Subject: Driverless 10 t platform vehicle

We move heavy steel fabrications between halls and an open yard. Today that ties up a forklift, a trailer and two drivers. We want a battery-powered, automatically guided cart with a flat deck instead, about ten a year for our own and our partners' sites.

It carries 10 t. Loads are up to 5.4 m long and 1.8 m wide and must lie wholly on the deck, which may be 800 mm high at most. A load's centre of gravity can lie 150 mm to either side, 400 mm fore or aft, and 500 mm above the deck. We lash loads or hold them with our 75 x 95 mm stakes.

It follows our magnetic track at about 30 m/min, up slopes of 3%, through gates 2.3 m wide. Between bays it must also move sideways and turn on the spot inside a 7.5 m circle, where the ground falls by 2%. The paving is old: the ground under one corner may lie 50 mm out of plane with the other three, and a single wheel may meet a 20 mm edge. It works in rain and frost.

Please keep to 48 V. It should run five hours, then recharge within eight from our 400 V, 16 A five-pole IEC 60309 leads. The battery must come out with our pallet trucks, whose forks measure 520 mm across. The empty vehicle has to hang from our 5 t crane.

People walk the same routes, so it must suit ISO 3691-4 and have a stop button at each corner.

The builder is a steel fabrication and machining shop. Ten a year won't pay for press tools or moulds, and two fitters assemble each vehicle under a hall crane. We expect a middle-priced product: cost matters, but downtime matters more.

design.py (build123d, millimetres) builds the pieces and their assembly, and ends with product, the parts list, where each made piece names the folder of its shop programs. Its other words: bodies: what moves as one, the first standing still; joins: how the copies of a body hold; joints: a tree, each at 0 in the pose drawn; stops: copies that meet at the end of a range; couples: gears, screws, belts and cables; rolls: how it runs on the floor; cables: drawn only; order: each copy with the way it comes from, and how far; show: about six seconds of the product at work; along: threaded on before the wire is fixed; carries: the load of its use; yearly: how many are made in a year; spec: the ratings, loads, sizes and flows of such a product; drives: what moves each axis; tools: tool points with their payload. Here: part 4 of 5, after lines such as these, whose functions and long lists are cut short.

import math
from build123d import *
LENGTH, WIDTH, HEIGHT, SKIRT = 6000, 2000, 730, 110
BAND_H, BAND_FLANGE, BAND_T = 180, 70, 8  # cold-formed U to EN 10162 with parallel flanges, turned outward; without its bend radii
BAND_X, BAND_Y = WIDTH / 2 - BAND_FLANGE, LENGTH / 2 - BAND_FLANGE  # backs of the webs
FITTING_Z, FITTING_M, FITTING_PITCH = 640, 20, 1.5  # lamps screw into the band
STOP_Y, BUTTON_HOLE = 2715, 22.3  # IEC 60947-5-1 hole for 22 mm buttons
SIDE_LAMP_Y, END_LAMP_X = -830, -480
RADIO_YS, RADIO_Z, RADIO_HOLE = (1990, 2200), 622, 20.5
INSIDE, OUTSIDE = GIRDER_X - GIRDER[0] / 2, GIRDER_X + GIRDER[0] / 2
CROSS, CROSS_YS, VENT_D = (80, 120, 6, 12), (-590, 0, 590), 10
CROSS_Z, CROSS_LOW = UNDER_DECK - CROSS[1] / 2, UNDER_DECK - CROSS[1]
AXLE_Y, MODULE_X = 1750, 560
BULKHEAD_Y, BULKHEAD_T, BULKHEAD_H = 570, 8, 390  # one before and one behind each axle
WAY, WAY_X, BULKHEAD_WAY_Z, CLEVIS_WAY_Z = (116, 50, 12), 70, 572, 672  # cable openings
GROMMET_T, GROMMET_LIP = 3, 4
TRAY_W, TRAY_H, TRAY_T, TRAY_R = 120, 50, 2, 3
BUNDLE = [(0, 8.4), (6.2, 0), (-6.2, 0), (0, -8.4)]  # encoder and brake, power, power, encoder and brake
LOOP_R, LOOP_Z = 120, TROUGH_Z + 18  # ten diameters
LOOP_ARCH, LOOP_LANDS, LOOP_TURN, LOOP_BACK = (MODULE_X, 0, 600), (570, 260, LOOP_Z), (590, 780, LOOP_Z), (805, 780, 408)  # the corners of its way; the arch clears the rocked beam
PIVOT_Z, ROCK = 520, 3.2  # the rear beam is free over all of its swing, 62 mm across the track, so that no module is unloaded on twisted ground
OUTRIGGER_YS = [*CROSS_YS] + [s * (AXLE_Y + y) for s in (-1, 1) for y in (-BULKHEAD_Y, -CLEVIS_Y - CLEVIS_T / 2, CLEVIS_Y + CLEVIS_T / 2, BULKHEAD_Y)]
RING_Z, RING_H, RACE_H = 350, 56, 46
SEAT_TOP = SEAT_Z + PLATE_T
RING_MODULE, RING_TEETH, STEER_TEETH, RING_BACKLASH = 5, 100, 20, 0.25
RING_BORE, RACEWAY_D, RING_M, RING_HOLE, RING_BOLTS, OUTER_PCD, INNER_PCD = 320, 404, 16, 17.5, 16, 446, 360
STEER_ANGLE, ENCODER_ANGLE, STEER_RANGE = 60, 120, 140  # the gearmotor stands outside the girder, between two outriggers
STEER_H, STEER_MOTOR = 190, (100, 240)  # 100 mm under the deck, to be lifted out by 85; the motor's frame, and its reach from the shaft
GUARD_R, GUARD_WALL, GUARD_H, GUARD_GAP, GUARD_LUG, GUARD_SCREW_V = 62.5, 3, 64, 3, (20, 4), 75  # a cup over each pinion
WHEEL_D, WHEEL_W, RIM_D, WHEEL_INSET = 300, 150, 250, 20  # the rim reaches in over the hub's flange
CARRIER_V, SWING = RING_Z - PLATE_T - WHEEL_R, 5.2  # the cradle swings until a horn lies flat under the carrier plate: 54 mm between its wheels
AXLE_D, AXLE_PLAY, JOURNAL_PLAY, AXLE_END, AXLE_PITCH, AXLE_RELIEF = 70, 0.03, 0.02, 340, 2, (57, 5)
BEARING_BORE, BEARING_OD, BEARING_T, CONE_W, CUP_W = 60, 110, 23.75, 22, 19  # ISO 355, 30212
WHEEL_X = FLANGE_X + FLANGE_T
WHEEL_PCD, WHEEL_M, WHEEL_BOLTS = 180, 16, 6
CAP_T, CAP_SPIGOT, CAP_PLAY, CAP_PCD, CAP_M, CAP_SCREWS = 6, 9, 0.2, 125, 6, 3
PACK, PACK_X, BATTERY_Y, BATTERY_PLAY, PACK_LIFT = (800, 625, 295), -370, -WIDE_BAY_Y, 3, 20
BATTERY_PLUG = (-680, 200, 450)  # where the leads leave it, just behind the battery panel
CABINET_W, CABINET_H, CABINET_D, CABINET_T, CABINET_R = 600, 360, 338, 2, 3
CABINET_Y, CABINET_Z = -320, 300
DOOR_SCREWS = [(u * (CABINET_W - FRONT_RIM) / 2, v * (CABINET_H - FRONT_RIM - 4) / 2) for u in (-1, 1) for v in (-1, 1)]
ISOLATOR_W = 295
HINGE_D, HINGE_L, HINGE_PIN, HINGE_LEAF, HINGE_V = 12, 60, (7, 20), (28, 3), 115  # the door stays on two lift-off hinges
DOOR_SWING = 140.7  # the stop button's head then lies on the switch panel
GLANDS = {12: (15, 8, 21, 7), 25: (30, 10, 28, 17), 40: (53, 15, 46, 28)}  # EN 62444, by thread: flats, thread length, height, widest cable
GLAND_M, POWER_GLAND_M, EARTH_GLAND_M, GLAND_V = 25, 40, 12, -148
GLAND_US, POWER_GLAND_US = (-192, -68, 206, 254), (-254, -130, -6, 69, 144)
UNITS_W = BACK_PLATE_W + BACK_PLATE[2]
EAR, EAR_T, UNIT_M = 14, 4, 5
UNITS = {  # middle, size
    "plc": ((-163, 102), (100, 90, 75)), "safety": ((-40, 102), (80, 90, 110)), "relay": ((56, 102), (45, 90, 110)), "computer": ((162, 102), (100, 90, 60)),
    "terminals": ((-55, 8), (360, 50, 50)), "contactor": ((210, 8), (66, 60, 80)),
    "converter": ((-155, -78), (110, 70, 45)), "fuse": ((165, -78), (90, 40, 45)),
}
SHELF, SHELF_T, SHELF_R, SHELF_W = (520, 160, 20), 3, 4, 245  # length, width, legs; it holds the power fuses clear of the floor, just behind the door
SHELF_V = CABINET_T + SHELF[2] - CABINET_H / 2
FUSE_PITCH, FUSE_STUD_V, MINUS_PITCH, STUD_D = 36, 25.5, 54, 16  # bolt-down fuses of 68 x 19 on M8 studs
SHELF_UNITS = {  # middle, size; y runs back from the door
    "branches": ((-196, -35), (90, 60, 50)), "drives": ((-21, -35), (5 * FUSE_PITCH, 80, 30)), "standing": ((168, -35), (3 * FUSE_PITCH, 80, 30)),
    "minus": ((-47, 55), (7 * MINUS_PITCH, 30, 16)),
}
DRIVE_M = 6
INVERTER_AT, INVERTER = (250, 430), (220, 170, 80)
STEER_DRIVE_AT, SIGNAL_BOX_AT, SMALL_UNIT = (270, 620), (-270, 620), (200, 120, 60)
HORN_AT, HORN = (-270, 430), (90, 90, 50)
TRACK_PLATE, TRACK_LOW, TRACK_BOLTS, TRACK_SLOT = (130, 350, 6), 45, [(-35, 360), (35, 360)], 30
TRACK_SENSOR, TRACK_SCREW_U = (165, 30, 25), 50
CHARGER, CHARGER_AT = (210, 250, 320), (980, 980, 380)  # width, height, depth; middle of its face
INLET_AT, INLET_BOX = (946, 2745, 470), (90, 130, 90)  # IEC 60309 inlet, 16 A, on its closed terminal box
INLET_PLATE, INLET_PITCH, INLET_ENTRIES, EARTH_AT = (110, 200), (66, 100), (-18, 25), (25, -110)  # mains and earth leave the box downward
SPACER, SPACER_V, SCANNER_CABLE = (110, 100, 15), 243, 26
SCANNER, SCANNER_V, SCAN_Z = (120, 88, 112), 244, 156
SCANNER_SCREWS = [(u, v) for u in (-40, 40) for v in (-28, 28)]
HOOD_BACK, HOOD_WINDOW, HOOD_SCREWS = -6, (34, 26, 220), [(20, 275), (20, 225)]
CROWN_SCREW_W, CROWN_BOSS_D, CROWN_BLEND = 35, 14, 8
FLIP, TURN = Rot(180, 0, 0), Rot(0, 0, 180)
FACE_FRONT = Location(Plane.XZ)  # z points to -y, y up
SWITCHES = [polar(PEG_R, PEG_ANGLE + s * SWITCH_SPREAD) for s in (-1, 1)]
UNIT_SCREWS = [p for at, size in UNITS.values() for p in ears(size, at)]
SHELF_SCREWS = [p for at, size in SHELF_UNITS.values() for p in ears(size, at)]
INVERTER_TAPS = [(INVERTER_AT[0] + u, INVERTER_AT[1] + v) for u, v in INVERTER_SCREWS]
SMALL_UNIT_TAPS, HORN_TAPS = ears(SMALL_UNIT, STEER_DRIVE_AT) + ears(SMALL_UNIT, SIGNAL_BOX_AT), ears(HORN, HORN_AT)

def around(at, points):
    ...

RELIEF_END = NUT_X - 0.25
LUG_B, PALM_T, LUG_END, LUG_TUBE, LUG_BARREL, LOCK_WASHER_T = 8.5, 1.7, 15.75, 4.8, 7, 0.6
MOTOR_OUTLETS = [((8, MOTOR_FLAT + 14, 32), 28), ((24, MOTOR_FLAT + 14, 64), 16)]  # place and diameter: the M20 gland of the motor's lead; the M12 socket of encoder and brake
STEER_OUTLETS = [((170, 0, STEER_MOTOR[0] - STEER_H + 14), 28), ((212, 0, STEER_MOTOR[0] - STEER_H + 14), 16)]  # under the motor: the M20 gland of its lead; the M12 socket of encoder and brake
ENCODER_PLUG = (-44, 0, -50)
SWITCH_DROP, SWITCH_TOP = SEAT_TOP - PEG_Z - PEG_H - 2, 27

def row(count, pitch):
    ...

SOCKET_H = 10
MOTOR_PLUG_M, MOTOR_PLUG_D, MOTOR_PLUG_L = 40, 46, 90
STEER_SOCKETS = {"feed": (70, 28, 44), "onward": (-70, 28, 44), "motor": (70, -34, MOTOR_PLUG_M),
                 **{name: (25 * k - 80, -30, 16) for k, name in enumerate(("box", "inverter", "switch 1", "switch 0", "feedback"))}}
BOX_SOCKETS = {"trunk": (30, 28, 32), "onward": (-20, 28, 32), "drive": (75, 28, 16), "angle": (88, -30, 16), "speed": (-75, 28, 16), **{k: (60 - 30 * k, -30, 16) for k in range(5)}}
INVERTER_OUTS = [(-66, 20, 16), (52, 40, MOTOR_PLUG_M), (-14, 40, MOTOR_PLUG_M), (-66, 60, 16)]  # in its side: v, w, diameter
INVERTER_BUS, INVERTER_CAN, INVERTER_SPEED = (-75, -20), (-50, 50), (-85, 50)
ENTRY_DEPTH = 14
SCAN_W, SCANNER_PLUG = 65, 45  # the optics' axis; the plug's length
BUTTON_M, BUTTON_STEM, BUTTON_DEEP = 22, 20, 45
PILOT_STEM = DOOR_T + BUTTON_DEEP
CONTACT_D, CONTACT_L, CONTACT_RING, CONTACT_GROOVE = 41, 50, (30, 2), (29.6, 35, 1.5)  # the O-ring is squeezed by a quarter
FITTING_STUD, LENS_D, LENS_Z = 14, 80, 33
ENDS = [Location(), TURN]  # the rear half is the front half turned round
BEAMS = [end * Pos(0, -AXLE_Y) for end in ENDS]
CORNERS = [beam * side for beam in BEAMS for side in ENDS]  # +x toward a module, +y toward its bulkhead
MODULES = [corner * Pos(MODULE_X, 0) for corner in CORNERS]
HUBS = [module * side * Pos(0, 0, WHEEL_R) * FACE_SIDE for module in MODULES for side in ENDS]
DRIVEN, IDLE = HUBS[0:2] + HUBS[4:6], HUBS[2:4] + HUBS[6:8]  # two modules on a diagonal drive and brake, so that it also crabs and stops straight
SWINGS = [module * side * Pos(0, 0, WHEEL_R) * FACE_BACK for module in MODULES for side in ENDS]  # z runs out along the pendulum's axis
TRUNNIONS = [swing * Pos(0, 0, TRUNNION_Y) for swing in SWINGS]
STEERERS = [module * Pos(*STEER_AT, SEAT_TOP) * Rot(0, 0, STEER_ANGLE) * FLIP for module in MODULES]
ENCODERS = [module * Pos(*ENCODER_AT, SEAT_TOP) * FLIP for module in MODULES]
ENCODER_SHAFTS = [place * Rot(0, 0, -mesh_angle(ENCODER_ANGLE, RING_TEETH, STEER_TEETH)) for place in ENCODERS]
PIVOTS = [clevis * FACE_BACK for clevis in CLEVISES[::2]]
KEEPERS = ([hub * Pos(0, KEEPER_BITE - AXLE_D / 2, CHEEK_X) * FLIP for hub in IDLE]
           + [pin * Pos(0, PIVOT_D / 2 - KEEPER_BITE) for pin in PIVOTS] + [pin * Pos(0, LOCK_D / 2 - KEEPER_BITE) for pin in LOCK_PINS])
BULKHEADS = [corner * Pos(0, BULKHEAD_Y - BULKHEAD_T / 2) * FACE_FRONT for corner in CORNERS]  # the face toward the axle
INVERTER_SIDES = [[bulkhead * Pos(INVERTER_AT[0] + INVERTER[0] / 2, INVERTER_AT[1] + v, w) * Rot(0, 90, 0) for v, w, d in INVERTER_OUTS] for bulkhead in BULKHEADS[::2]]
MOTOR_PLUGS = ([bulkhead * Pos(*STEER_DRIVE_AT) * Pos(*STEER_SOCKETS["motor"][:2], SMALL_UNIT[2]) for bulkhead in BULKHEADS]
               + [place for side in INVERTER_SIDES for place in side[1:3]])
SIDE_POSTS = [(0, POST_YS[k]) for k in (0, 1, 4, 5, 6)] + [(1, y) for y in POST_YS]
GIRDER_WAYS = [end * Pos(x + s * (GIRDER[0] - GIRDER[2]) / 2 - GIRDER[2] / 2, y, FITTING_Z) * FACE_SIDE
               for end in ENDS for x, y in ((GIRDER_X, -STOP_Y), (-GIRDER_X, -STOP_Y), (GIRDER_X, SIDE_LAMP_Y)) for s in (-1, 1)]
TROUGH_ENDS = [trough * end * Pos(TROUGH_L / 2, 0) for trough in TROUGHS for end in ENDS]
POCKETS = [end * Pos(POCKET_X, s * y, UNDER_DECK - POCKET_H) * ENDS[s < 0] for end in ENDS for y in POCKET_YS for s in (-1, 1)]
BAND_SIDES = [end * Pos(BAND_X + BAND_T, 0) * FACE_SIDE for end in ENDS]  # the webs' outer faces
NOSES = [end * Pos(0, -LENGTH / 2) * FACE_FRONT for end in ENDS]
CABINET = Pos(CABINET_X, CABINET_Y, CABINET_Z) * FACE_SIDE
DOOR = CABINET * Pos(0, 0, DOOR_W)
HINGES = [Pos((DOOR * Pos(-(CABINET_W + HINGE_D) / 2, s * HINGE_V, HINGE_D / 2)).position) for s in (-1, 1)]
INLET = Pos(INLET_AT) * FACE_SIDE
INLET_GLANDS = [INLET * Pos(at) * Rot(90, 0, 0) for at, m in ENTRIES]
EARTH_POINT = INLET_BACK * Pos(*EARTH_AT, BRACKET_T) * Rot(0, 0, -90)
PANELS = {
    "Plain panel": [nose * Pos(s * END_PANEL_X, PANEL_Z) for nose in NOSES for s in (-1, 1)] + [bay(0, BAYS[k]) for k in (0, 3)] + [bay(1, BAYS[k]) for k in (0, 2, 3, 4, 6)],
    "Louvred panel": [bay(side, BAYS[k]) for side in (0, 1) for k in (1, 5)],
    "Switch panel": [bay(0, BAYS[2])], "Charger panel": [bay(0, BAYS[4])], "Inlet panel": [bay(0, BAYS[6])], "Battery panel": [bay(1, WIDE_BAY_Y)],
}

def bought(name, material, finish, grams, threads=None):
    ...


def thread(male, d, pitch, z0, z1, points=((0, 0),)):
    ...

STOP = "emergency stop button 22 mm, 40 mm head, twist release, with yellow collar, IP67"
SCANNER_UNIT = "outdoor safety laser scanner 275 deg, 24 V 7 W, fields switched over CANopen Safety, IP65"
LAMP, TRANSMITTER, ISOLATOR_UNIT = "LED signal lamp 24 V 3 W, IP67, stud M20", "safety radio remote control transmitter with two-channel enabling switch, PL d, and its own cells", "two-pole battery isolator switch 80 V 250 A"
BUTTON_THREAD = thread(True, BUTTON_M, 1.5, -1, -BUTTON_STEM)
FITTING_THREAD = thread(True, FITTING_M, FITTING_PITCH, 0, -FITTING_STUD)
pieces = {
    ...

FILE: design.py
    "Standing fuse block": bought("fuse holder 80 V 125 A with bus bar, bolt-down fuses 100 A and 16 A, M8 studs with caps", "PA6", "black plastic", 420),
    "Minus bar": bought("insulated copper bus bar 80 V 250 A, seven M8 studs with caps for lugs to 70 mm2", "PA6", "black plastic", 720),
    "Main contactor": bought("DC contactor 80 V 250 A, 24 V coil, with precharge resistor", "PA6", "black plastic", 750),
    "Converter": bought("DC-DC converter 48 V to 24 V 20 A", "aluminium", "aluminium", 650),
    "Main fuse": bought("fuse holder with fuse 80 V 250 A, two outgoing studs", "PA6", "black plastic", 180),
    "Isolator handle": bought(ISOLATOR_UNIT, "PA6", "black plastic", 45, BUTTON_THREAD),
    "Isolator body": bought(ISOLATOR_UNIT + ", contact unit", "PA6", "grey plastic", 420, thread(False, BUTTON_M, 1.5, 0, -BUTTON_STEM)),
    "Pilot lamp": bought("pilot lamp 22 mm, LED 24 V", "PC", "#24512f plastic", 22, thread(True, BUTTON_M, 1.5, -1, -PILOT_STEM)),
    "Key switch": bought("key selector switch 22 mm, off, manual, automatic", "PA6", "black plastic", 45, BUTTON_THREAD),
    "Breather": bought("pressure-equalising vent plug M22 x 1.5, IP66", "PA6", "dark grey plastic", 12, BUTTON_THREAD),
    **{name: bought("hex lock nut M22x1.5", "PA6", "grey plastic", 3, thread(False, BUTTON_M, 1.5, 0, 5)) for name in ("Breather nut", "Pilot lamp nut")},
    "Fitting nut": bought("hex lock nut M20x1.5, 24 across flats, 5 high", "brass", "nickel", 8, thread(False, FITTING_M, FITTING_PITCH, 0, 5)),
    "Stop button body": bought(STOP, "PA6", "#f2a20c plastic", 35, BUTTON_THREAD),
    "Stop button head": bought(STOP, "PA6", "#d8281a plastic", 18),
    "Contact block": bought("contact block with fixing ring for 22 mm operators, 2 poles, 24 V 3 A", "PA6", "grey plastic", 35, thread(False, BUTTON_M, 1.5, 0, -BUTTON_STEM)),
    "Sealed contact unit": bought("sealed contact housing for a 22 mm stop button, 2 NC, forced opening, 24 V 3 A, M12 socket, IP67", "PA6", "grey plastic", 60, thread(False, BUTTON_M, 1.5, 0, -BUTTON_STEM)),
    "Tie mount": bought("adhesive cable tie mount 20 x 20", "PA6", "white plastic", 1.5),
    "Signal lamp base": bought(LAMP, "aluminium", "chrome", 190, FITTING_THREAD),
    "Signal lamp lens": bought(LAMP, "PC", "white plastic", 50),
    "Radio module": bought("radio module with flat antenna, data link and two-channel safety receiver, CANopen Safety, PL d, 24 V 2 W, IP67, stud M20", "ASA", "white plastic", 160, FITTING_THREAD),
    "Remote control base": bought(TRANSMITTER, "PA6", "black plastic", 600),
    "Remote control top": bought(TRANSMITTER, "PA6", "#f7e214 plastic", 500),
    "Traction inverter": bought("dual AC motor controller 48 V, 2 x 80 A, CANopen, safe torque off, safe speed and direction of both encoders over CANopen Safety, PL d, M40 motor sockets, IP65", "aluminium", "aluminium", 3600,
                                [{"male": True, "d": d, "pitch": 1.5, "from": [INVERTER[0] / 2, v, w], "to": [INVERTER[0] / 2 + SOCKET_H, v, w]} for v, w, d in INVERTER_OUTS[1:3]]),
    "Steering drive": bought("servo motor controller 48 V 80 A, CANopen, safe torque off, M40 motor socket, IP65", "aluminium", "black paint", 1900,
                             thread(True, MOTOR_PLUG_M, 1.5, SMALL_UNIT[2], SMALL_UNIT[2] + SOCKET_H, [STEER_SOCKETS["motor"][:2]])),
    "Motor plug": bought("keyed M40 power plug, 3 poles and earth, 75 A, for 6 to 16 mm2, IP67", "zinc", "nickel", 420, thread(False, MOTOR_PLUG_M, 1.5, 0, SOCKET_H + 1)),
    "Signal box": bought("sensor and actuator junction box, 2 x M27 with 26 poles, 8 x M12, 24 V, IP67", "PA6", "#d9a514 plastic", 850),
    "Horn": bought("warning horn 24 V 6 W, 100 dB, IP66", "ABS", "black plastic", 260),
    "Track sensor": bought("magnetic track sensor 165 mm, 24 V 1 W, CANopen", "aluminium", "black paint", 250, thread(False, DRIVE_M, 1, 0, 10, [(s * TRACK_SCREW_U, 0) for s in (-1, 1)])),
    "Scanner": bought(SCANNER_UNIT, "aluminium", "#d9480f paint", 1000, thread(False, DRIVE_M, 1, 0, 12, around((0, SPACER_V - SCANNER_V), SCANNER_SCREWS))
                      + [{"male": False, "d": UNIT_M, "pitch": 0.8, "from": [s * SCANNER[0] / 2, z - SCANNER_V, w], "to": [s * (SCANNER[0] / 2 - 10), z - SCANNER_V, w]} for s in (-1, 1) for w, z in HOOD_SCREWS]
                      + [{"male": False, "d": UNIT_M, "pitch": 0.8, "from": [0, SCANNER[1] / 2, CROWN_SCREW_W], "to": [0, SCANNER[1] / 2 - 10, CROWN_SCREW_W]}]),
    "Scanner optics": bought(SCANNER_UNIT, "PC", "black plastic", 150),
}
pieces["Panel screw"]["finish"] = "stainless steel"
pieces["Axle"]["threads"] = [t for s in (-1, 1) for t in thread(True, BEARING_BORE, AXLE_PITCH, s * AXLE_END, s * RELIEF_END)]


# ================================================================ bodies, joints and joins
def one(name, k=0):
    return f"{name}-{k + 1}"


def some(name, count, batch=0):
    """The copies of one batch, when they are set out in batches of that count."""
    return [one(name, batch * count + k) for k in range(count)]


def each(names, k):
    return [one(name, k) for name in names]


def spot(place, *point):
    return [round(v, 3) for v in (place * Pos(*point)).position]


def way(place, *direction):
    return [round(a - b, 3) for a, b in zip(spot(place, *direction), spot(place, 0, 0, 0))]


def turning(name, body, place, **more):
    return {"name": name, "type": "hinge", "on": body, "moves": name, "at": spot(place, 0, 0, 0), "axis": way(place, 0, 0, 1), **more}


MODULE_NAMES = ["front left", "front right", "rear right", "rear left"]
BEAM_BODIES = ["frame", "frame", "rocking beam", "rocking beam"]
STEER = [f"{name} steering" for name in MODULE_NAMES]
CRADLES = [f"{name} cradle" for name in MODULE_NAMES]
WHEELS = [f"{name} {side} wheel" for name in MODULE_NAMES for side in ("outer", "inner")]
STEER_PINIONS, ENCODER_PINIONS = [f"{name} steering pinion" for name in MODULE_NAMES], [f"{name} encoder" for name in MODULE_NAMES]
RING_NIPPLES = [one("Grease nipple", len(PIVOTS + TRUNNIONS) + k) for k in range(len(MODULES))]
AXLE_WAYS = [hub * (FLIP if way(hub, 0, 0, 1)[0] < 0 else Location()) for hub in HUBS]  # all wheels count forward alike

bodies = {"frame": ["Deck-1"],
          "rocking beam": some("Beam web", 2, 1) + some("Pivot bush", 2, 1) + ["Beam plate-2", "Beam floor-2", "Pivot boss-2", "Seat grommet-2"]}
# The ground under their wheels holds the rocking beam and the four cradles
joints = [turning("rocking beam", "frame", BEAMS[1] * Pos(0, 0, PIVOT_Z) * FACE_FRONT, range=[-ROCK, ROCK], holds_by="load")]
stops = [{"joint": "rocking beam", "at": s * ROCK, "between": ["Beam web-3", girder]} for s, girder in ((1, "Girder-2"), (-1, "Girder-1"))]
couples, drives = [], []
for k, module in enumerate(MODULES):
    driven, n = k % 2 == 0, k // 2
    if k >= 2:
        bodies["rocking beam"] += (each(["Module seat", "Ring inner race", "Steering gearmotor", "Steering encoder"], k) + some("Seat bolt", RING_BOLTS, k) + some("Stop peg", 2, k + 2)
                                   + some("Peg bolt", 2, k + 2) + some("Limit switch", 2, k) + some("Steering motor screw", 4, k) + some("Encoder screw", 3, k)
                                   + some("Pinion guard", 2, k) + some("Guard washer", 4, k) + some("Guard screw", 4, k) + [RING_NIPPLES[k]])
    bodies[STEER[k]] = (each(["Carrier plate", "Ring outer race", "Stop peg", "Peg bolt"], k) + [one("Tie bar", n)] * driven + some("Ring bolt", RING_BOLTS, k)
                        + some("Pendulum lug", 2, k) + some("Pendulum bush", 2, k))
    bodies[CRADLES[k]] = some("Cradle side", 2, k) + some("Trunnion", 2, k) + some("Trunnion shim", 2, k) + some("Trunnion screw", 8, k) + some("Grease nipple", 2, k + 1)
    if driven:
        bodies[CRADLES[k]] += some("Drive cheek", 2, n) + some("Traction gearmotor", 2, n) + some("Traction motor screw", 8, n)
    else:
        bodies[CRADLES[k]] += some("Carrier cheek", 2, n) + [one("Axle", n)] + some("Keeper", 2, n) + some("Keeper bolt", 4, n) + some("Bearing cone", 4, n) + some("Axle nut", 2, n)
    bodies[STEER_PINIONS[k]] = each(["Steering shaft", "Steering pinion", "End washer", "End screw"], k)
    bodies[ENCODER_PINIONS[k]] = each(["Encoder shaft", "Encoder pinion", "Set screw"], k)
    # The steering range is the controller's; the limit switches and the pegs lie beyond it
    joints += [turning(STEER[k], BEAM_BODIES[k], module * Pos(0, 0, RING_Z + RING_H / 2), range=[-STEER_RANGE, STEER_RANGE]),
               turning(CRADLES[k], STEER[k], SWINGS[2 * k], range=[-SWING, SWING], holds_by="load"),
               turning(STEER_PINIONS[k], BEAM_BODIES[k], STEERERS[k] * FLIP), turning(ENCODER_PINIONS[k], BEAM_BODIES[k], ENCODERS[k] * FLIP)]
    stops += [{"joint": CRADLES[k], "at": s * SWING, "between": [one("Cradle side", 2 * k), one("Carrier plate", k)]} for s in (1, -1)]
    couples += [{"follows": follower[k], "drive": STEER[k], "ratio": -RING_TEETH / STEER_TEETH, "between": each([pinion, "Ring outer race"], k)}
                for follower, pinion in ((STEER_PINIONS, "Steering pinion"), (ENCODER_PINIONS, "Encoder pinion"))]
    # 4.77 Nm x 125 x 5 x 0.88; 3000 rpm / 625. An edge of 20 mm under the most laden wheel, 2,750 kg, asks 4,650 Nm
    drives.append({"joint": STEER[k], "by": each(["Steering gearmotor", "Steering shaft"], k), "rated": 2600, "peak": 5200, "speed": 28, "brake": True})
    for j in (0, 1):
        wheel, hub = 2 * k + j, 2 * n + j
        bodies[WHEELS[wheel]] = each(["Wheel centre", "Wheel tread"], wheel) + some("Wheel bolt", WHEEL_BOLTS, wheel)
        joints.append({**turning(WHEELS[wheel], CRADLES[k], AXLE_WAYS[wheel]), "at": spot(HUBS[wheel], 0, 0, WHEEL_X - WHEEL_INSET + WHEEL_W / 2)})
        if driven:
            bodies[WHEELS[wheel]] += [one("Traction shaft", hub)]
            # 9.55 Nm x 42 x 0.94; 1500 rpm / 42 is 33.7 m/min
            drives.append({"joint": WHEELS[wheel], "by": each(["Traction gearmotor", "Traction shaft"], hub), "rated": 375, "peak": 750, "speed": 214, "brake": True})
        else:
            bodies[WHEELS[wheel]] += each(["Hub", "Hub seal", "Cap O-ring", "Hub cap"], hub) + some("Bearing cup", 2, hub) + some("Cap screw", CAP_SCREWS, hub)

SCREW_OUT = 360 * 9  # nine turns take a door screw out of its boss
UNSCREWED = {f"door screw {k + 1}": SCREW_OUT for k in range(len(DOOR_SCREWS))}
bodies["cabinet door"] = (["Cabinet door-1", "Key switch-1", "Breather-1", "Breather nut-1", "Stop button body-5", "Stop button head-5", "Tie mount-1"]
                          + [copy for name in ("Hinge socket half", "Pilot lamp", "Pilot lamp nut", "Contact block") for copy in some(name, 2)])
for k, (name, at) in enumerate(zip(UNSCREWED, DOOR_SCREWS)):
    bodies[name] = [one("Door screw", k)]
    joints.append(turning(name, "frame", DOOR * Pos(*at), type="screw", pitch=0.8, range=[0, SCREW_OUT], comes_out=True))
joints.append(turning("cabinet door", "frame", HINGES[0] * FLIP, range=[0, DOOR_SWING], after=UNSCREWED, holds_by="hand"))
stops.append({"joint": "cabinet door", "at": DOOR_SWING, "between": ["Stop button head-5", "Switch panel-1"]})


def joined(kind, copies, *others):
    return [[copy, other, kind] for copy in copies for other in others]


# MAG fillet welds throughout; TIG on the cabinet. A beam's floor is butt-welded through to both seats, backed by a fillet below, and ground flush above.
# Thread locker holds the screws, studs and fittings, and seals the cabinet's studs; those of panels, door and battery have a nylon patch
CORNER_NAMES, SIDE_NAMES = some("Left corner post", 2) + some("Right corner post", 2), some("Side channel", 2)
joins = joined("weld", some("Girder", 2) + SIDE_NAMES + some("End channel", 2) + CORNER_NAMES + some("Stake pocket", 8) + ["Charger bracket-1"], "Deck-1")
joins += joined("weld", some("End channel", 2) + some("Cross member", 3) + some("Clevis plate", 4) + some("Bulkhead", 4), *some("Girder", 2))
joins += joined("weld", some("Cross member", 3) + some("Clevis plate", 4) + some("Bulkhead", 4), "Deck-1") + joined("weld", some("Cable tray", 2), *some("Cross member", 3))
joins += [[post, one("Jacking pad", k), "weld"] for k, post in enumerate(CORNER_NAMES)] + [["Inlet bracket-1", "Right corner post-2", "weld"]]
joins += [[*each(["Pocket floor", "Stake pocket"], k), "weld"] for k in range(len(POCKETS))] + [[*each(["Clevis pad", "Clevis plate"], k), "weld"] for k in range(4)]
joins += [[one("Side post", k), SIDE_NAMES[side], "weld"] for k, (side, y) in enumerate(SIDE_POSTS)]
joins += joined("weld", ["Cabinet post-1", "Window strip-1", "Charger bracket-1"], "Side channel-1") + joined("weld", some("Cabinet strap", 2), "Girder-1")
for k, rail in enumerate(("Front battery rail-1", "Rear battery rail-1")):
    joins += joined("weld", each(["Battery hanger", "Battery guide"], k) + [one("Battery hanger", 2 + k)] + some("Battery stop", 2, k), rail)
for k in (0, 1):
    joins += joined("weld", some("Outrigger", len(OUTRIGGER_YS), k), one("Girder", k), SIDE_NAMES[k])
    joins += joined("weld", some("Lashing rib", 4, k) + some("Stake pocket", 4, k) + some("Button plate", 2, k) + [one("Left corner post", k), one("Right corner post", 1 - k)], SIDE_NAMES[k])
    joins += joined("weld", each(["Centre post", "Left corner post", "Right corner post"], k), one("End channel", k))
    joins += joined("weld", some("Lifting boss", 2, k) + some("Battery hanger", 2, k), one("Girder", k))
    at_bulkhead, at_clevis = [one("Outrigger", k * len(OUTRIGGER_YS) + len(CROSS_YS) + n) for n in (0, 1)]
    joins += joined("weld", [one("Loop trough", k)], at_bulkhead, at_clevis) + joined("weld", [one("Tie bar", 2 + k)], at_bulkhead) + joined("glue", some("Trough edging", 2, k), one("Loop trough", k))
    joins += joined("weld", some("Module seat", 2, k), one("Beam floor", k))
    joins += joined("weld", each(["Beam plate", "Beam floor", "Pivot boss"], k) + some("Module seat", 2, k), *some("Beam web", 2, k))
    joins += joined("press", some("Pivot bush", 2, k), one("Pivot boss", k))
for k in range(4):
    joins += joined("weld", some("Pendulum lug", 2, k) + [one("Tie bar", k // 2)] * (k % 2 == 0), one("Carrier plate", k))
    joins += joined("weld", some("Carrier cheek" if k % 2 else "Drive cheek", 2, k // 2), *some("Cradle side", 2, k))
    joins += joined("press", some("Bearing cup", 2, k) + [one("Hub seal", k)], one("Hub", k))
joins += [[*each(["Pendulum bush", "Pendulum lug"], k), "press"] for k in range(len(SWINGS))]
joins += joined("weld", some("Cabinet lid", 2), "Cabinet shell-1", "Cabinet front-1")
joins += joined("weld", some("Hinge pin half", 2), "Cabinet shell-1") + joined("weld", some("Hinge socket half", 2), "Cabinet door-1")
joins += joined("weld", some("Door boss", 4), "Cabinet front-1") + joined("weld", ["Power shelf-1"], "Cabinet lid-2")
joins += [["Cabinet front-1", "Cabinet shell-1", "weld"], ["Door gasket-1", "Cabinet front-1", "glue"], ["Rating plate-1", "End channel-1", "glue"],
          ["Tie mount-1", "Cabinet door-1", "glue"], ["Tie mount-2", "Cabinet shell-1", "glue"], ["Remote control base-1", "Deck-1", "rests"]]


# ================================================================ order of assembly
HERE, UP, DOWN = Location(), (0, 0, 1), (0, 0, -1)


def put(copies, place=None, direction=UP, travel=60):
    step = {"put": [copies] if isinstance(copies, str) else copies}
    return {**step, "from": way(place, *direction), "travel": travel} if place else step


def put_round(copies, *moves):
    """The moves run from its place outward."""
    return {"put": [copies] if isinstance(copies, str) else copies, "path": [list(move) for move in moves]}


def group(name, steps, place, direction, travel):
    return [{"group": name, "steps": steps}, put("@" + name, place, direction, travel)]


FROM_BELOW = (0, 0, -HEIGHT)


def keeper_steps(k):
    if k < len(IDLE):
        return [put(one("Keeper", k), KEEPERS[k], (0, 1, 0), 10), put(some("Keeper bolt", 2, k), KEEPERS[k], UP, 30)]
    away = way(KEEPERS[k], 0, 0, 280)
    return [put_round(one("Keeper", k), (0, 0, 10), away, FROM_BELOW), put_round(some("Keeper bolt", 2, k), away, FROM_BELOW)]


def hub_steps(k):
    hub = IDLE[k]
    steps = [put(one("Hub", k)), put(each(["Bearing cup", "Bearing cone"], 2 * k), hub, DOWN), put(each(["Bearing cup", "Bearing cone"], 2 * k + 1), hub), put(one("Hub seal", k), hub, DOWN, 20)]
    return group(f"hub {k + 1}", steps, hub, UP, 160) + [
        put(one("Axle nut", k), hub, UP, 30), *group(f"cap {k + 1}", [put(one("Hub cap", k)), put(one("Cap O-ring", k), hub, DOWN, 10)], hub, UP, 20), put(some("Cap screw", CAP_SCREWS, k), hub, UP, 20)]


def cradle_steps(k):
    n = k // 2
    cheeks, hubs = some("Carrier cheek" if k % 2 else "Drive cheek", 2, n), (2 * n, 2 * n + 1)
    steps = [put(cheeks[1]), put(some("Cradle side", 2, k), HUBS[2 * k]), put(cheeks[0], HUBS[2 * k])]
    if k % 2:
        steps += [put(one("Axle", n), IDLE[2 * n], UP, 560), *[step for j in hubs for step in keeper_steps(j)], *[step for j in hubs for step in hub_steps(j)]]
    else:
        steps += [step for j in hubs for step in (put(each(["Traction gearmotor", "Traction shaft"], j), DRIVEN[j], UP, 180), put(some("Traction motor screw", 4, j), DRIVEN[j], UP, 190))]
    for j in (2 * k, 2 * k + 1):
        steps += [put(each(["Wheel centre", "Wheel tread"], j), HUBS[j], UP, WHEEL_W), put(some("Wheel bolt", WHEEL_BOLTS, j), HUBS[j], UP, WHEEL_W)]
    return steps


def module_steps(k):
    sides = (2 * k, 2 * k + 1)
    steps = [put(one("Carrier plate", k)), put(some("Pendulum lug", 2, k), HERE, DOWN), put([one("Tie bar", k // 2)] * (k % 2 == 0) + [one("Stop peg", k)], HERE), put(one("Peg bolt", k), HERE, DOWN),
             *[put(one("Pendulum bush", j), SWINGS[j], UP, 30) for j in sides], *group(CRADLES[k], cradle_steps(k), HERE, DOWN, 230)]
    for j in sides:
        parts = [put(one("Trunnion", j)), put(one("Trunnion shim", j), SWINGS[j], DOWN, 40), put(one("Grease nipple", 2 + j), SWINGS[j], UP, 20)]
        steps += group(f"trunnion {j + 1}", parts, SWINGS[j], UP, 110) + [put(some("Trunnion screw", 4, j), SWINGS[j], UP, 100)]
    return steps + [put(each(["Ring outer race", "Ring inner race"], k), HERE), put(some("Ring bolt", RING_BOLTS, k), HERE, UP, 80)]


def beam_steps(b):
    both = (2 * b, 2 * b + 1)
    floor = [put(one("Beam floor", b)), put(some("Module seat", 2, b), HERE, DOWN)]
    steps = [put(one("Pivot boss", b)), *[put(one("Beam web", k), CORNERS[k], (0, 1, 0), 40) for k in both], *group(f"beam floor {b + 1}", floor, HERE, DOWN, 60),
             put(one("Beam plate", b), HERE), *[put(one("Pivot bush", k), CORNERS[k], (0, 1, 0), 70) for k in both]]
    for k in both:
        steps += [put(some("Stop peg", 2, k + 2), HERE, DOWN), put(some("Peg bolt", 2, k + 2) + some("Limit switch", 2, k) + [RING_NIPPLES[k]], HERE),
                  put(each(["Steering gearmotor", "Steering shaft"], k), HERE, UP, 85), put(some("Steering motor screw", 4, k), HERE, UP, STEER_H + 30),
                  put(each(["Steering encoder", "Encoder shaft"], k), HERE, UP, 40), put(some("Encoder screw", 3, k), HERE, DOWN),
                  *[put(one(name, k), HERE, DOWN, 70) for name in ("Steering pinion", "End washer", "End screw")],
                  put(one("Encoder pinion", k), HERE, DOWN), put(one("Set screw", k), ENCODER_SHAFTS[k], (1, 0, 0), 15)]
    for k in both:
        steps += group(f"{MODULE_NAMES[k]} module", module_steps(k), HERE, DOWN, 70) + [put(some("Seat bolt", RING_BOLTS, k), HERE)]
        steps += [put(some("Pinion guard", 2, k), HERE, DOWN, GUARD_H), *[put(some(name, 4, k), HERE, DOWN, 20) for name in ("Guard washer", "Guard screw")]]
    return steps + [{"put": [one("Seat grommet", b)], "in_place": "opened"}]


def frame_steps():
    below = [some("Girder", 2), some("Clevis plate", 4), some("Cross member", 3) + some("Bulkhead", 4), some("End channel", 2), SIDE_NAMES, CORNER_NAMES, some("Outrigger", 2 * len(OUTRIGGER_YS)),
             some("Stake pocket", len(POCKETS)), some("Pocket floor", len(POCKETS)) + some("Jacking pad", 4), some("Cable tray", 2) + some("Loop trough", 2) + some("Centre post", 2) + some("Side post", len(SIDE_POSTS)) + some("Battery hanger", 4) + some("Cabinet strap", 2)
             + ["Cabinet post-1", "Window strip-1", "Charger bracket-1", "Inlet bracket-1", "Tie bar-3", "Tie bar-4"], ["Front battery rail-1", "Rear battery rail-1"], some("Battery guide", 2)]
    return [put("Deck-1"), *[put(copies, HERE, DOWN, 190 if n < 9 else 70) for n, copies in enumerate(below)], put(some("Clevis pad", 4), HERE, DOWN, 160), put(some("Lifting boss", 4) + some("Battery stop", 4), HERE),
            *[put(some("Lashing rib", 4, k) + some("Button plate", 2, k), BAND_SIDES[k], UP, 70) for k in (0, 1)]]


UNIT_NAMES = ["Vehicle controller", "Safety controller", "Brake relay", "Navigation computer", "Terminal rail", "Main contactor", "Converter", "Main fuse"]
cabinet_steps = [put("Cabinet shell-1"), *group("cabinet floor", [put("Cabinet lid-2"), put("Power shelf-1", HERE)], CABINET, UP, 340), put("Cabinet lid-1", CABINET, UP, 340),
                 *group("cabinet front", [put("Cabinet front-1"), put(some("Door boss", 4), CABINET)], CABINET, UP, 60),
                 put(some("Hinge pin half", 2), CABINET, (-1, 0, 0), 20), put(some("Gland", len(GLAND_US)) + some("Power gland", len(POWER_GLAND_US)), CABINET, DOWN),
                 put_round(some("Gland nut", len(GLAND_US)) + some("Power gland nut", len(POWER_GLAND_US)), (20, 0, 0), (0, 0, 60), (CABINET_D, 0, 0)), put("Door gasket-1", CABINET)]

plate_steps = [put("Mounting plate-1"), put(each(UNIT_NAMES, 0) + some("Standoff", 4), CABINET), put(some("Unit screw", len(UNIT_SCREWS)) + ["Output board-1"], CABINET), put(some("Board screw", 4), CABINET)]
door_steps = [put("Cabinet door-1"), put(some("Hinge socket half", 2), DOOR), put(some("Pilot lamp", 2) + ["Key switch-1", "Breather-1", "Stop button body-5", "Stop button head-5"], DOOR),
              put(some("Contact block", 2) + some("Pilot lamp nut", 2) + ["Breather nut-1", "Tie mount-1"], DOOR, DOWN)]
inlet_steps = [put("Mains inlet-1"), put([one("Gland", len(GLAND_US)), "Earth gland-1"], HERE, DOWN, 20)]
hang_door = {**put_round("@door", (0, 0, HINGE_PIN[1] + 5), (100, 0, 0)), "turn": {"at": spot(HINGES[0], 0, 0, 0), "axis": list(DOWN), "angle": 90}}

order = frame_steps()
# Grommets and edging are folded up by hand and spring open in their holes
order += [{"put": some("Clevis grommet", 8) + some("Bulkhead grommet", 8) + some("Girder grommet", len(GIRDER_WAYS)) + some("Tray edging", 2), "in_place": "opened"}]
order += [put(one("Trough edging", k), place, (1, 0, 0), 15) for k, place in enumerate(TROUGH_ENDS)]
for b, name in enumerate(("front axle", "rear axle")):
    order += group(name, beam_steps(b), HERE, DOWN, 400) + [put_round(one(piece, b), way(PIVOTS[b], 0, 0, 310), FROM_BELOW) for piece in ("Pivot pin", "Grease nipple")] + keeper_steps(len(IDLE) + b)
order += [put_round(some("Lock pin", 2), way(PIVOTS[0], 0, 0, 310), FROM_BELOW), *keeper_steps(len(IDLE) + 2), *keeper_steps(len(IDLE) + 3)]
screws = iter(some("Drive screw", 4 * len(SMALL_UNIT_TAPS) + 2 * len(INVERTER_TAPS + HORN_TAPS)))
for k, bulkhead in enumerate(BULKHEADS):
    order += [put(each(["Steering drive", "Signal box"], k) + each(["Track bracket"] if k % 2 else ["Traction inverter", "Horn"], k // 2), bulkhead, UP, 30),
              put_round([next(screws) for tap in SMALL_UNIT_TAPS + (INVERTER_TAPS + HORN_TAPS) * (k % 2 == 0)], way(bulkhead, 0, 0, 120), FROM_BELOW)]
order += [put_round(one("Motor plug", k), way(place, 0, 0, 40), FROM_BELOW) for k, place in enumerate(MOTOR_PLUGS)]
for k in (0, 1):
    bulkhead, side, nose = BULKHEADS[2 * k + 1], BAND_SIDES[k], NOSES[k]
    order += [put(some("Track bracket screw", 2, k) + [one("Track sensor", k)], bulkhead, UP, 20), put(some("Track sensor screw", 2, k), bulkhead, DOWN, 20),
              put(some("Stop button body", 2, k) + some("Stop button head", 2, k) + each(["Signal lamp base", "Signal lamp lens"], k) + some("Radio module", 2, k), side, UP, 90),
              put(some("Contact O-ring", 2, k), side, DOWN, 25), put_round(some("Sealed contact unit", 2, k), way(side, 0, 0, -150), FROM_BELOW),
              put(some("Fitting nut", 2, k) + [one("Fitting nut", 4 + k)], side, DOWN, 25), put(each(["Signal lamp base", "Signal lamp lens"], 2 + k) + [one("Scanner spacer", k)], nose, UP, 90),
              put(each(["Scanner", "Scanner optics"], k), nose), put(some("Scanner screw", 4, k), nose, DOWN, 40), put(one("Scanner hood", k), nose, UP, 150),
              put(some("Hood screw", 2, 2 * k), nose, (-1, 0, 0), 20), put(some("Hood screw", 2, 2 * k + 1), nose, (1, 0, 0), 20), put(one("Crown screw", k), HERE, UP, 25)]
order += [put("Charger-1", INLET, UP, 350), put(some("Charger screw", 4), HERE, (0, 1, 0), 20), *[put(copy, INLET, UP, 150) for copy in each(["Lock washer", "Earth lug", "Earth screw"], 0)],
          *group("inlet", inlet_steps, INLET, UP, 150), put(some("Inlet screw", 4), INLET, DOWN, 20),
          put(some("Mount plate", 8) + some("Mount rubber", 4), CABINET), *group("cabinet", cabinet_steps, CABINET, UP, 420),
          *[put(each(["Stud seal ring", "Stud seal lip"], k), CABINET, UP, 30) for k in range(4)], put(some("Mount nut", 4), CABINET, UP, 30),
          *group("mounting plate", plate_steps, CABINET, UP, 400), put(some("Mount nut", 4, 1), CABINET, UP, 30),
          put_round(each(["Minus bar", "Branch fuse block", "Drive fuse block", "Standing fuse block"], 0), (0, 0, 20), (CABINET_D, 0, 0)),
          put_round(some("Shelf screw", len(SHELF_SCREWS)), (0, 0, 90), (CABINET_D, 0, 0)), put_round("Isolator handle-1", (0, -25, 0), (200, 0, 0)),
          put_round("Isolator body-1", (0, 30, 0), (200, 0, 0)), put_round("Tie mount-2", (0, 30, 0), (200, 0, 0)), {"group": "door", "steps": door_steps}, hang_door, put(some("Door screw", 4), CABINET),
          put_round("Battery-1", (0, 0, PACK_LIFT), (-WIDTH / 2 - PACK_X - PACK[0] / 2 - 50, 0, 0)), put(some("Battery washer", 2), HERE), put(some("Battery bolt", 2), HERE)]
for n, (copy, place) in enumerate((one(name, k), place) for name, places in PANELS.items() for k, place in enumerate(places)):
    order += [put(copy, place, UP, 4) if n < 4 else put(copy, place), put(some("Panel screw", 4, n), place, UP, 20)]
order += [put("Rating plate-1", NOSES[0], UP, 70), put(some("Lifting plug", 4) + ["Remote control base-1", "Remote control top-1"], HERE)]


# ================================================================ cables
# 48 V rail: sealed battery, 51.2 V 420 Ah, with its 315 A fuse; 150 A in travel or in steering, and the controller holds the sum to 320 A for seconds.
#   Two cores of 70 mm2 run to the two-pole isolator; minus goes on to the minus bar, plus to the 250 A fuse. That feeds the standing fuse block directly, and the drive
#   fuse block through the contactor. Standing: the converter (16 A), so that the controllers can close the contactor, and the charger (70 A, 2 x 16 mm2, 100 A fuse).
#   Each feed's cores have lugs on M8 studs of the power shelf; the terminal rail takes only 24 V and signals.
#   The charger takes 400 V, 6 A from the inlet (5 x 2.5 mm2), whose earth is bonded to the frame. The battery's BMS steers it over CAN, and its interlock holds the drives off.
# 24 V rail: converter, 20 A, to the branch fuse block; controllers 1.5 A, brakes 5 A, lamps and horns 1 A, scanners, sensors and radios 1.5 A.
# Motors (8): 37 A on 3 x 6 mm2, potted at the motor, with an M40 plug of 75 A at the drive. The drives give 80 A for 5 s at most, and hold the mean square to 37 A.
# Traction motors (4): two on each dual inverter, which has 2 x 25 mm2 and a 125 A fuse, 74 A rated and 160 A for seconds. Safe encoder and 24 V brake share a second cable.
#   A module's four cables run in one spiral sleeve from its carrier's tie bar, up the steering axis and loose along the trough to the frame's tie bar:
#   140 degrees twist 1.27 m of them, 110 degrees a metre on torsion cables for 180. The trough keeps them 140 above the ring and 240 above the tyres.
# Steering motors (4): each on its steering drive; 2 x 25 mm2 loop from a 125 A fuse through the two drives of an axle.
#   Motor encoder with brake and both limit switches have a cable each to that drive.
# Signal trunk (one for each end, 26 poles), through the two signal boxes of an axle: 24 V and 0 V (4), CAN (2), safety CAN (2), Ethernet (4), both stop channels out and back (4),
#   safe torque off (2), the scanner's two outputs (2), brake supply (2), lamps and horn (3), interlock (1).
#   The boxes feed the drives' CAN, safe-torque-off and brake supply, and stop buttons, scanner, track sensor, lamps, horn, radios and interlock.
# Safety CAN (CANopen Safety): the four steering encoders and the two inverters have a cable each to a signal box, and give the safety controller every module's angle
#   and every driven wheel's speed and direction. It trips at overspeed, and chooses the scanners' fields by speed, direction and curve. No scanner sees the flanks:
#   it lets the vehicle crab or spin only in manual mode, at 0.3 m/s at most, while the remote control's enabling switch is held.
#   The radio modules, paired with the remote control, put that switch on the safety CAN at their signal box; a lost link counts as a released switch.
# Stop buttons (5) and scanners (2) go to the safety controller. It opens the contactor, takes the torque off, and drops both channels of the brake relay,
#   which cuts both poles of the traction and the steering brakes; it reads the relay back before each start. The board switches only lamps and horns, for the vehicle controller.
# Door: the cables of key switch, stop button and both lamps run as one loom to the terminal rail. It has 370 mm between its two ties; the open door needs 290.
POWER, FEEDBACK, SIGNAL, PLUS, EARTH = "#e8701a plastic", "grey plastic", "black rubber", "red plastic", "green plastic"
BEND, FEED_D = 3.2, 26  # radius, in diameters; 2 x 25 mm2


def via(place, *points, body="frame", radius=0):
    return [(body, (place * Pos(*point)).position, radius) for point in points]


def runs_of(points):
    return [(b[1] - a[1]).normalized() for a, b in zip(points, points[1:])]


def cable(d, finish, points):
    """A cable along straight runs, with a bend at each corner, which may reach from one body to another. Round a corner on no body it hangs in a free loop: its slack."""
    runs = runs_of(points)
    through = [(*points[0][:2], runs[0])]
    for (body, corner, radius), before, after in zip(points[1:], runs, runs[1:]):
        lead = max(BEND * d, radius) * math.tan(math.radians(before.get_angle(after)) / 2)
        first, second = body if isinstance(body, tuple) else (body, body)
        through += [(first, corner - before * lead, before), (second, corner + after * lead, after)] if lead > 1 else [(first, corner, after)]
    through.append((*points[-1][:2], runs[-1]))
    return {"d": d, "finish": finish, "through": [[body, [round(v, 1) for v in at], [round(v, 3) for v in along]] for body, at, along in through if body]}


def alongside(points, offset):
    """The way of one cable in a bundle that follows the points; the offset is its place in the first run."""
    runs, line = runs_of(points), []
    for (body, corner, radius), before, after in zip(points, runs[:1] + runs, runs + runs[-1:]):
        mitre = offset - before * (offset.dot(before + after) / before.dot(before + after))
        line.append((body, corner + mitre, radius))
        offset = mitre - after * mitre.dot(after)
    return line


def socket(k, unit, at, depth, lead):
    """From a lead before a socket of a bulkhead's unit into it."""
    x, z, w = unit[0] + at[0], unit[1] + at[1], depth + SOCKET_H
    return via(BULKHEADS[k], (x, z, w + lead), (x, z, w))


def drive_socket(k, name, lead):
    return socket(k, STEER_DRIVE_AT, STEER_SOCKETS[name], SMALL_UNIT[2], lead)


def box_socket(k, name, lead):
    return socket(k, SIGNAL_BOX_AT, BOX_SOCKETS[name], SMALL_UNIT[2], lead)


def inverter_socket(k, at, lead):
    return socket(k, INVERTER_AT, at, INVERTER[2], lead)


def below(points, z):
    """The same way into a socket, coming up from the height z."""
    return via(HERE, (points[0][1].X, points[0][1].Y, z)) + points


RAIL_W, RAIL_V, SHEATH_W = UNITS_W + UNITS["terminals"][1][2], UNITS["terminals"][0][1] - 16, GLANDS[POWER_GLAND_M][1]
TRAY_Z, GLAND_Z, ISOLATOR_U = CROSS_LOW - TRAY_H + TRAY_T + GROMMET_T + FEED_D / 2, CABINET_Z + GLAND_V, CABINET_T + 70 - CABINET_W / 2


def from_gland(u, x, z):
    """From the inner end of the gland at u out of the cabinet, inboard to x and up to z."""
    return via(CABINET, (u, GLAND_V, SHEATH_W)) + via(HERE, (x, CABINET_Y + u, GLAND_Z), (x, CABINET_Y + u, z))


def trunk(end, u, lane, y):
    """Along a tray and through the inner bulkhead, to y from the axle."""
    return from_gland(u, lane * (1 - 2 * end), TRAY_Z) + via(BEAMS[end], (lane, y, TRAY_Z))


def from_rail(u):
    """From the terminal rail down to the gland at u."""
    return via(CABINET, (u, RAIL_V, RAIL_W), (u, RAIL_V, 115), (u, GLAND_V, 115))


def over_pivot(end, lane):
    return via(BEAMS[end], (lane, 210, CLEVIS_WAY_Z), (lane, -210, CLEVIS_WAY_Z))


def link(d, finish, a, b, w):
    """A wire in the cabinet from one terminal to another, at w from the back wall."""
    return cable(d, finish, via(CABINET, a, (*a[:2], w), (*b[:2], w), b))


def terminal(unit, u, v, proud=0):
    (u0, v0), size = UNITS[unit]
    return u0 + u, v0 + v, UNITS_W + size[2] + proud


def on_shelf(unit, x, y, proud=SOCKET_H):
    (x0, y0), size = SHELF_UNITS[unit]
    return x0 + x, SHELF_V + size[2] + proud, SHELF_W - y0 - y


def onto(stud, lead):
    """Down onto a stud or terminal of the shelf."""
    return [(stud[0], stud[1] + lead, stud[2]), stud]


def lug(stud, w):
    """From w, level, into the side of a stud of the shelf."""
    return [(stud[0], stud[1] - SOCKET_H / 2, at) for at in (w, stud[2] - STUD_D / 2)]


cables = []
for k, corner in enumerate(CORNERS):
    beam = BEAM_BODIES[k]
    entries = socket(k, STEER_DRIVE_AT, STEER_SOCKETS["motor"], SMALL_UNIT[2] + MOTOR_PLUG_L - SOCKET_H, 40), drive_socket(k, "feedback", 40)
    for ((x, y, z), across), d, finish, entry, drop in zip(STEER_OUTLETS, (12, 7), (POWER, FEEDBACK), entries, (60, 85)):
        cables += [cable(d, finish, via(STEERERS[k], (x, y, z), (x, y, z + drop), body=beam) + via(corner, (520, 440, 400), body=None) + below(entry, SEAT_TOP - z - drop))]
    x, y, z = ENCODER_PLUG
    cables += [cable(5.5, FEEDBACK, via(ENCODERS[k], (x, y, z), (x - 40, y, z), body=beam) + via(corner, (250, 290, 440), body=None)
                     + via(corner, (100, 330, 490), (-120, 330, 490)) + below(box_socket(k, "angle", 20), 490))]
    for n, (x, y) in enumerate(SWITCHES):
        cables += [cable(4.5, SIGNAL, via(MODULES[k], (x, y, SEAT_TOP + SWITCH_TOP), (x, y, 485), (x / 4 - 40, 200, 475), (x / 4 - 40, 330, 475), body=beam)
                         + via(corner, (500, 420 - 15 * n, 470 - 15 * n), body=None) + via(corner, (380, 420 - 15 * n, 500 - 15 * n)) + below(drive_socket(k, f"switch {n}", 60), 520 - 15 * n))]
    cables += [cable(6, SIGNAL, box_socket(k, "drive", 28)[::-1] + drive_socket(k, "box", 28))]
    low = [(-75, TRACK_LOW + TRACK_SENSOR[1], 18), (-75, 490, 18)] if k % 2 else [(HORN_AT[0], HORN_AT[1] + HORN[0] / 2, 25), (HORN_AT[0], 520, 25)]
    cables += [cable(5, SIGNAL, via(BULKHEADS[k], *low, (SIGNAL_BOX_AT[0] - 60, 535, 100)) + box_socket(k, 4, 30))]
for end, half in enumerate(ENDS):
    inner, outer = 2 * end, 2 * end + 1
    corner, out_y = CORNERS[inner], BULKHEAD_Y - (BULKHEAD_T + INVERTER[2]) / 2
    bundle = (via(corner, (MODULE_X, 0, RING_Z - 25), body=STEER[inner]) + via(corner, LOOP_ARCH, body=(STEER[inner], "frame"), radius=LOOP_R)
              + via(corner, LOOP_LANDS, LOOP_TURN, LOOP_BACK, radius=LOOP_R) + via(corner, (LOOP_BACK[0], out_y, LOOP_BACK[2]), (690, out_y, LOOP_BACK[2]), radius=45))
    for (side, plug), place, entry in zip(((0, 1), (0, 0), (1, 0), (1, 1)), BUNDLE, INVERTER_SIDES[end]):
        (x, y, z), depth = MOTOR_OUTLETS[plug][0], (MOTOR_PLUG_L, SOCKET_H)[plug]
        cables += [cable((12, 7)[plug], (POWER, FEEDBACK)[plug], via(DRIVEN[2 * end + side], (x, y, z), body=CRADLES[inner]) + via(DRIVEN[2 * end + side], (x, y + 24, z), body=None)
                         + alongside(bundle, Vector(way(corner, *place, 0))) + via(entry, (0, 0, 140), (0, 0, depth)))]
    cables += [cable(6, SIGNAL, drive_socket(inner, "inverter", 45)[::-1] + inverter_socket(inner, INVERTER_CAN, 25)),
               cable(6, FEEDBACK, inverter_socket(inner, INVERTER_SPEED, 20)[::-1] + via(BULKHEADS[inner], (100, 465, 110)) + below(box_socket(inner, "speed", 35), 465)),
               cable(FEED_D, POWER, trunk(end, POWER_GLAND_US[2 * end], 50, 386) + inverter_socket(inner, INVERTER_BUS, 90)),
               cable(FEED_D, POWER, trunk(end, POWER_GLAND_US[2 * end + 1], 90, 396) + drive_socket(inner, "feed", 100)),
               cable(FEED_D, POWER, drive_socket(inner, "onward", 90)[::-1] + over_pivot(end, 90) + drive_socket(outer, "onward", 130)),
               cable(14, SIGNAL, from_rail(GLAND_US[end]) + trunk(end, GLAND_US[end], -60, 415)[1:] + box_socket(inner, "trunk", 81)),
               cable(14, SIGNAL, box_socket(inner, "onward", 130)[::-1] + over_pivot(end, -100) + via(CORNERS[outer], (0, 290, 610)) + box_socket(outer, "trunk", 110))]
    block, stud = BAND_X + BAND_T - CONTACT_L - SOCKET_H, BAND_T - FITTING_STUD
    ahead = [(6, 105, [(105, -STOP_Y, FITTING_Z), (block, -STOP_Y, FITTING_Z)]),
             (7, 75, [(0, -BAND_Y + 50, SPACER_V), (0, SCANNER_PLUG - LENGTH / 2 - SPACER[2], SPACER_V)]),
             (5, 50, [(50, -STOP_Y - 9, FITTING_Z), (END_LAMP_X, -STOP_Y - 9, FITTING_Z), (END_LAMP_X, -BAND_Y - stud, FITTING_Z)]),
             (6, 35, [(35, -STOP_Y + 6, FITTING_Z), (-block, -STOP_Y + 6, FITTING_Z)])]
    for n, (d, lane, points) in enumerate(ahead):
        lead = 45 + 15 * n
        turn = SMALL_UNIT[2] + SOCKET_H + lead
        cables += [cable(d, SIGNAL, box_socket(outer, n, lead)[::-1] + via(BULKHEADS[outer], (-lane, TRAY_Z, turn), (-lane, TRAY_Z, -150)) + via(half, *points))]
    cables += [cable(5, SIGNAL, box_socket(inner, 0, 35)[::-1] + via(BULKHEADS[inner], (-105, TRAY_Z, 100), (-105, TRAY_Z, -200))
                     + via(half, (-105, SIDE_LAMP_Y, FITTING_Z), (BAND_X + stud, SIDE_LAMP_Y, FITTING_Z)))]
    for n, y in enumerate(RADIO_YS):
        x = -888 - 14 * n
        cables += [cable(6, SIGNAL, box_socket(inner, 3 - n, 70 + 15 * n)[::-1] + via(CORNERS[inner], (-370, 425 - 15 * n, 520), (x, 425 - 15 * n, 520), (x, 250, 585))
                         + via(half, (x, 90 - y, 585), (x, -y, RADIO_Z), (-BAND_X - stud, -y, RADIO_Z)))]

charger_back = CHARGER_AT[0] - CHARGER[2]
mains_z = INLET_AT[2] - INLET_PLATE[1] + 25
cables += [cable(22, POWER, from_gland(POWER_GLAND_US[4], INSIDE - 16, 570) + via(HERE, (INSIDE - 16, CHARGER_AT[1], 570), (INSIDE - 16, CHARGER_AT[1], 410), (charger_back, CHARGER_AT[1], 410))),
           cable(14, SIGNAL, via(INLET_GLANDS[0], (0, 0, -ENTRY_DEPTH), (0, 0, 110)) + via(HERE, (595, INLET_AT[1] + INLET_ENTRIES[0], mains_z), (595, INLET_AT[1] + INLET_ENTRIES[0], 590),
                                                                                             (595, CHARGER_AT[1] + 60, 590), (595, CHARGER_AT[1] + 60, 450), (charger_back, CHARGER_AT[1] + 60, 450))),
           cable(5, SIGNAL, box_socket(2, 1, 50)[::-1] + via(BULKHEADS[2], (SIGNAL_BOX_AT[0] + 30, 480, 120), (-570, 480, 120))
                 + via(HERE, (570, CHARGER_AT[1] - 50, 480), (charger_back, CHARGER_AT[1] - 50, 480))),
           cable(4, EARTH, via(INLET_GLANDS[1], (0, 0, -ENTRY_DEPTH), (0, 0, 85)) + via(EARTH_POINT, *[(x, 0, LOCK_WASHER_T + LUG_TUBE / 2) for x in (40, LUG_END - 1)]))]
x, y, z = BATTERY_PLUG
cables += [cable(6, SIGNAL, via(HERE, (x, y + 40, z), (370, y + 40, z), (370, CHARGER_AT[1] - 80, z), (charger_back, CHARGER_AT[1] - 80, z)))]
for u, s, finish in zip(GLAND_US[2:], (-1, 1), (SIGNAL, PLUS)):
    lane, w = 310 + 20 * s, ISOLATOR_W + 16 * s
    cables += [cable(16, finish, via(HERE, (x, y + 15 * s, z), (lane, y + 15 * s, z), (lane, CABINET_Y + u, z), (lane, CABINET_Y + u, GLAND_Z))
                     + via(CABINET, (u, GLAND_V, 150), (u, 16, w), (ISOLATOR_U, 16, w)))]
*drive_studs, drive_bus = [on_shelf("drives", x, FUSE_STUD_V * s) for x, s in zip(row(5, FUSE_PITCH), (1, 1, 1, 1, -1))]
charger_stud, converter_stud, standing_bus = [on_shelf("standing", x, FUSE_STUD_V * s) for x, s in zip(row(3, FUSE_PITCH), (1, 1, -1))]
minus = [on_shelf("minus", x, 0) for x in row(7, MINUS_PITCH)]
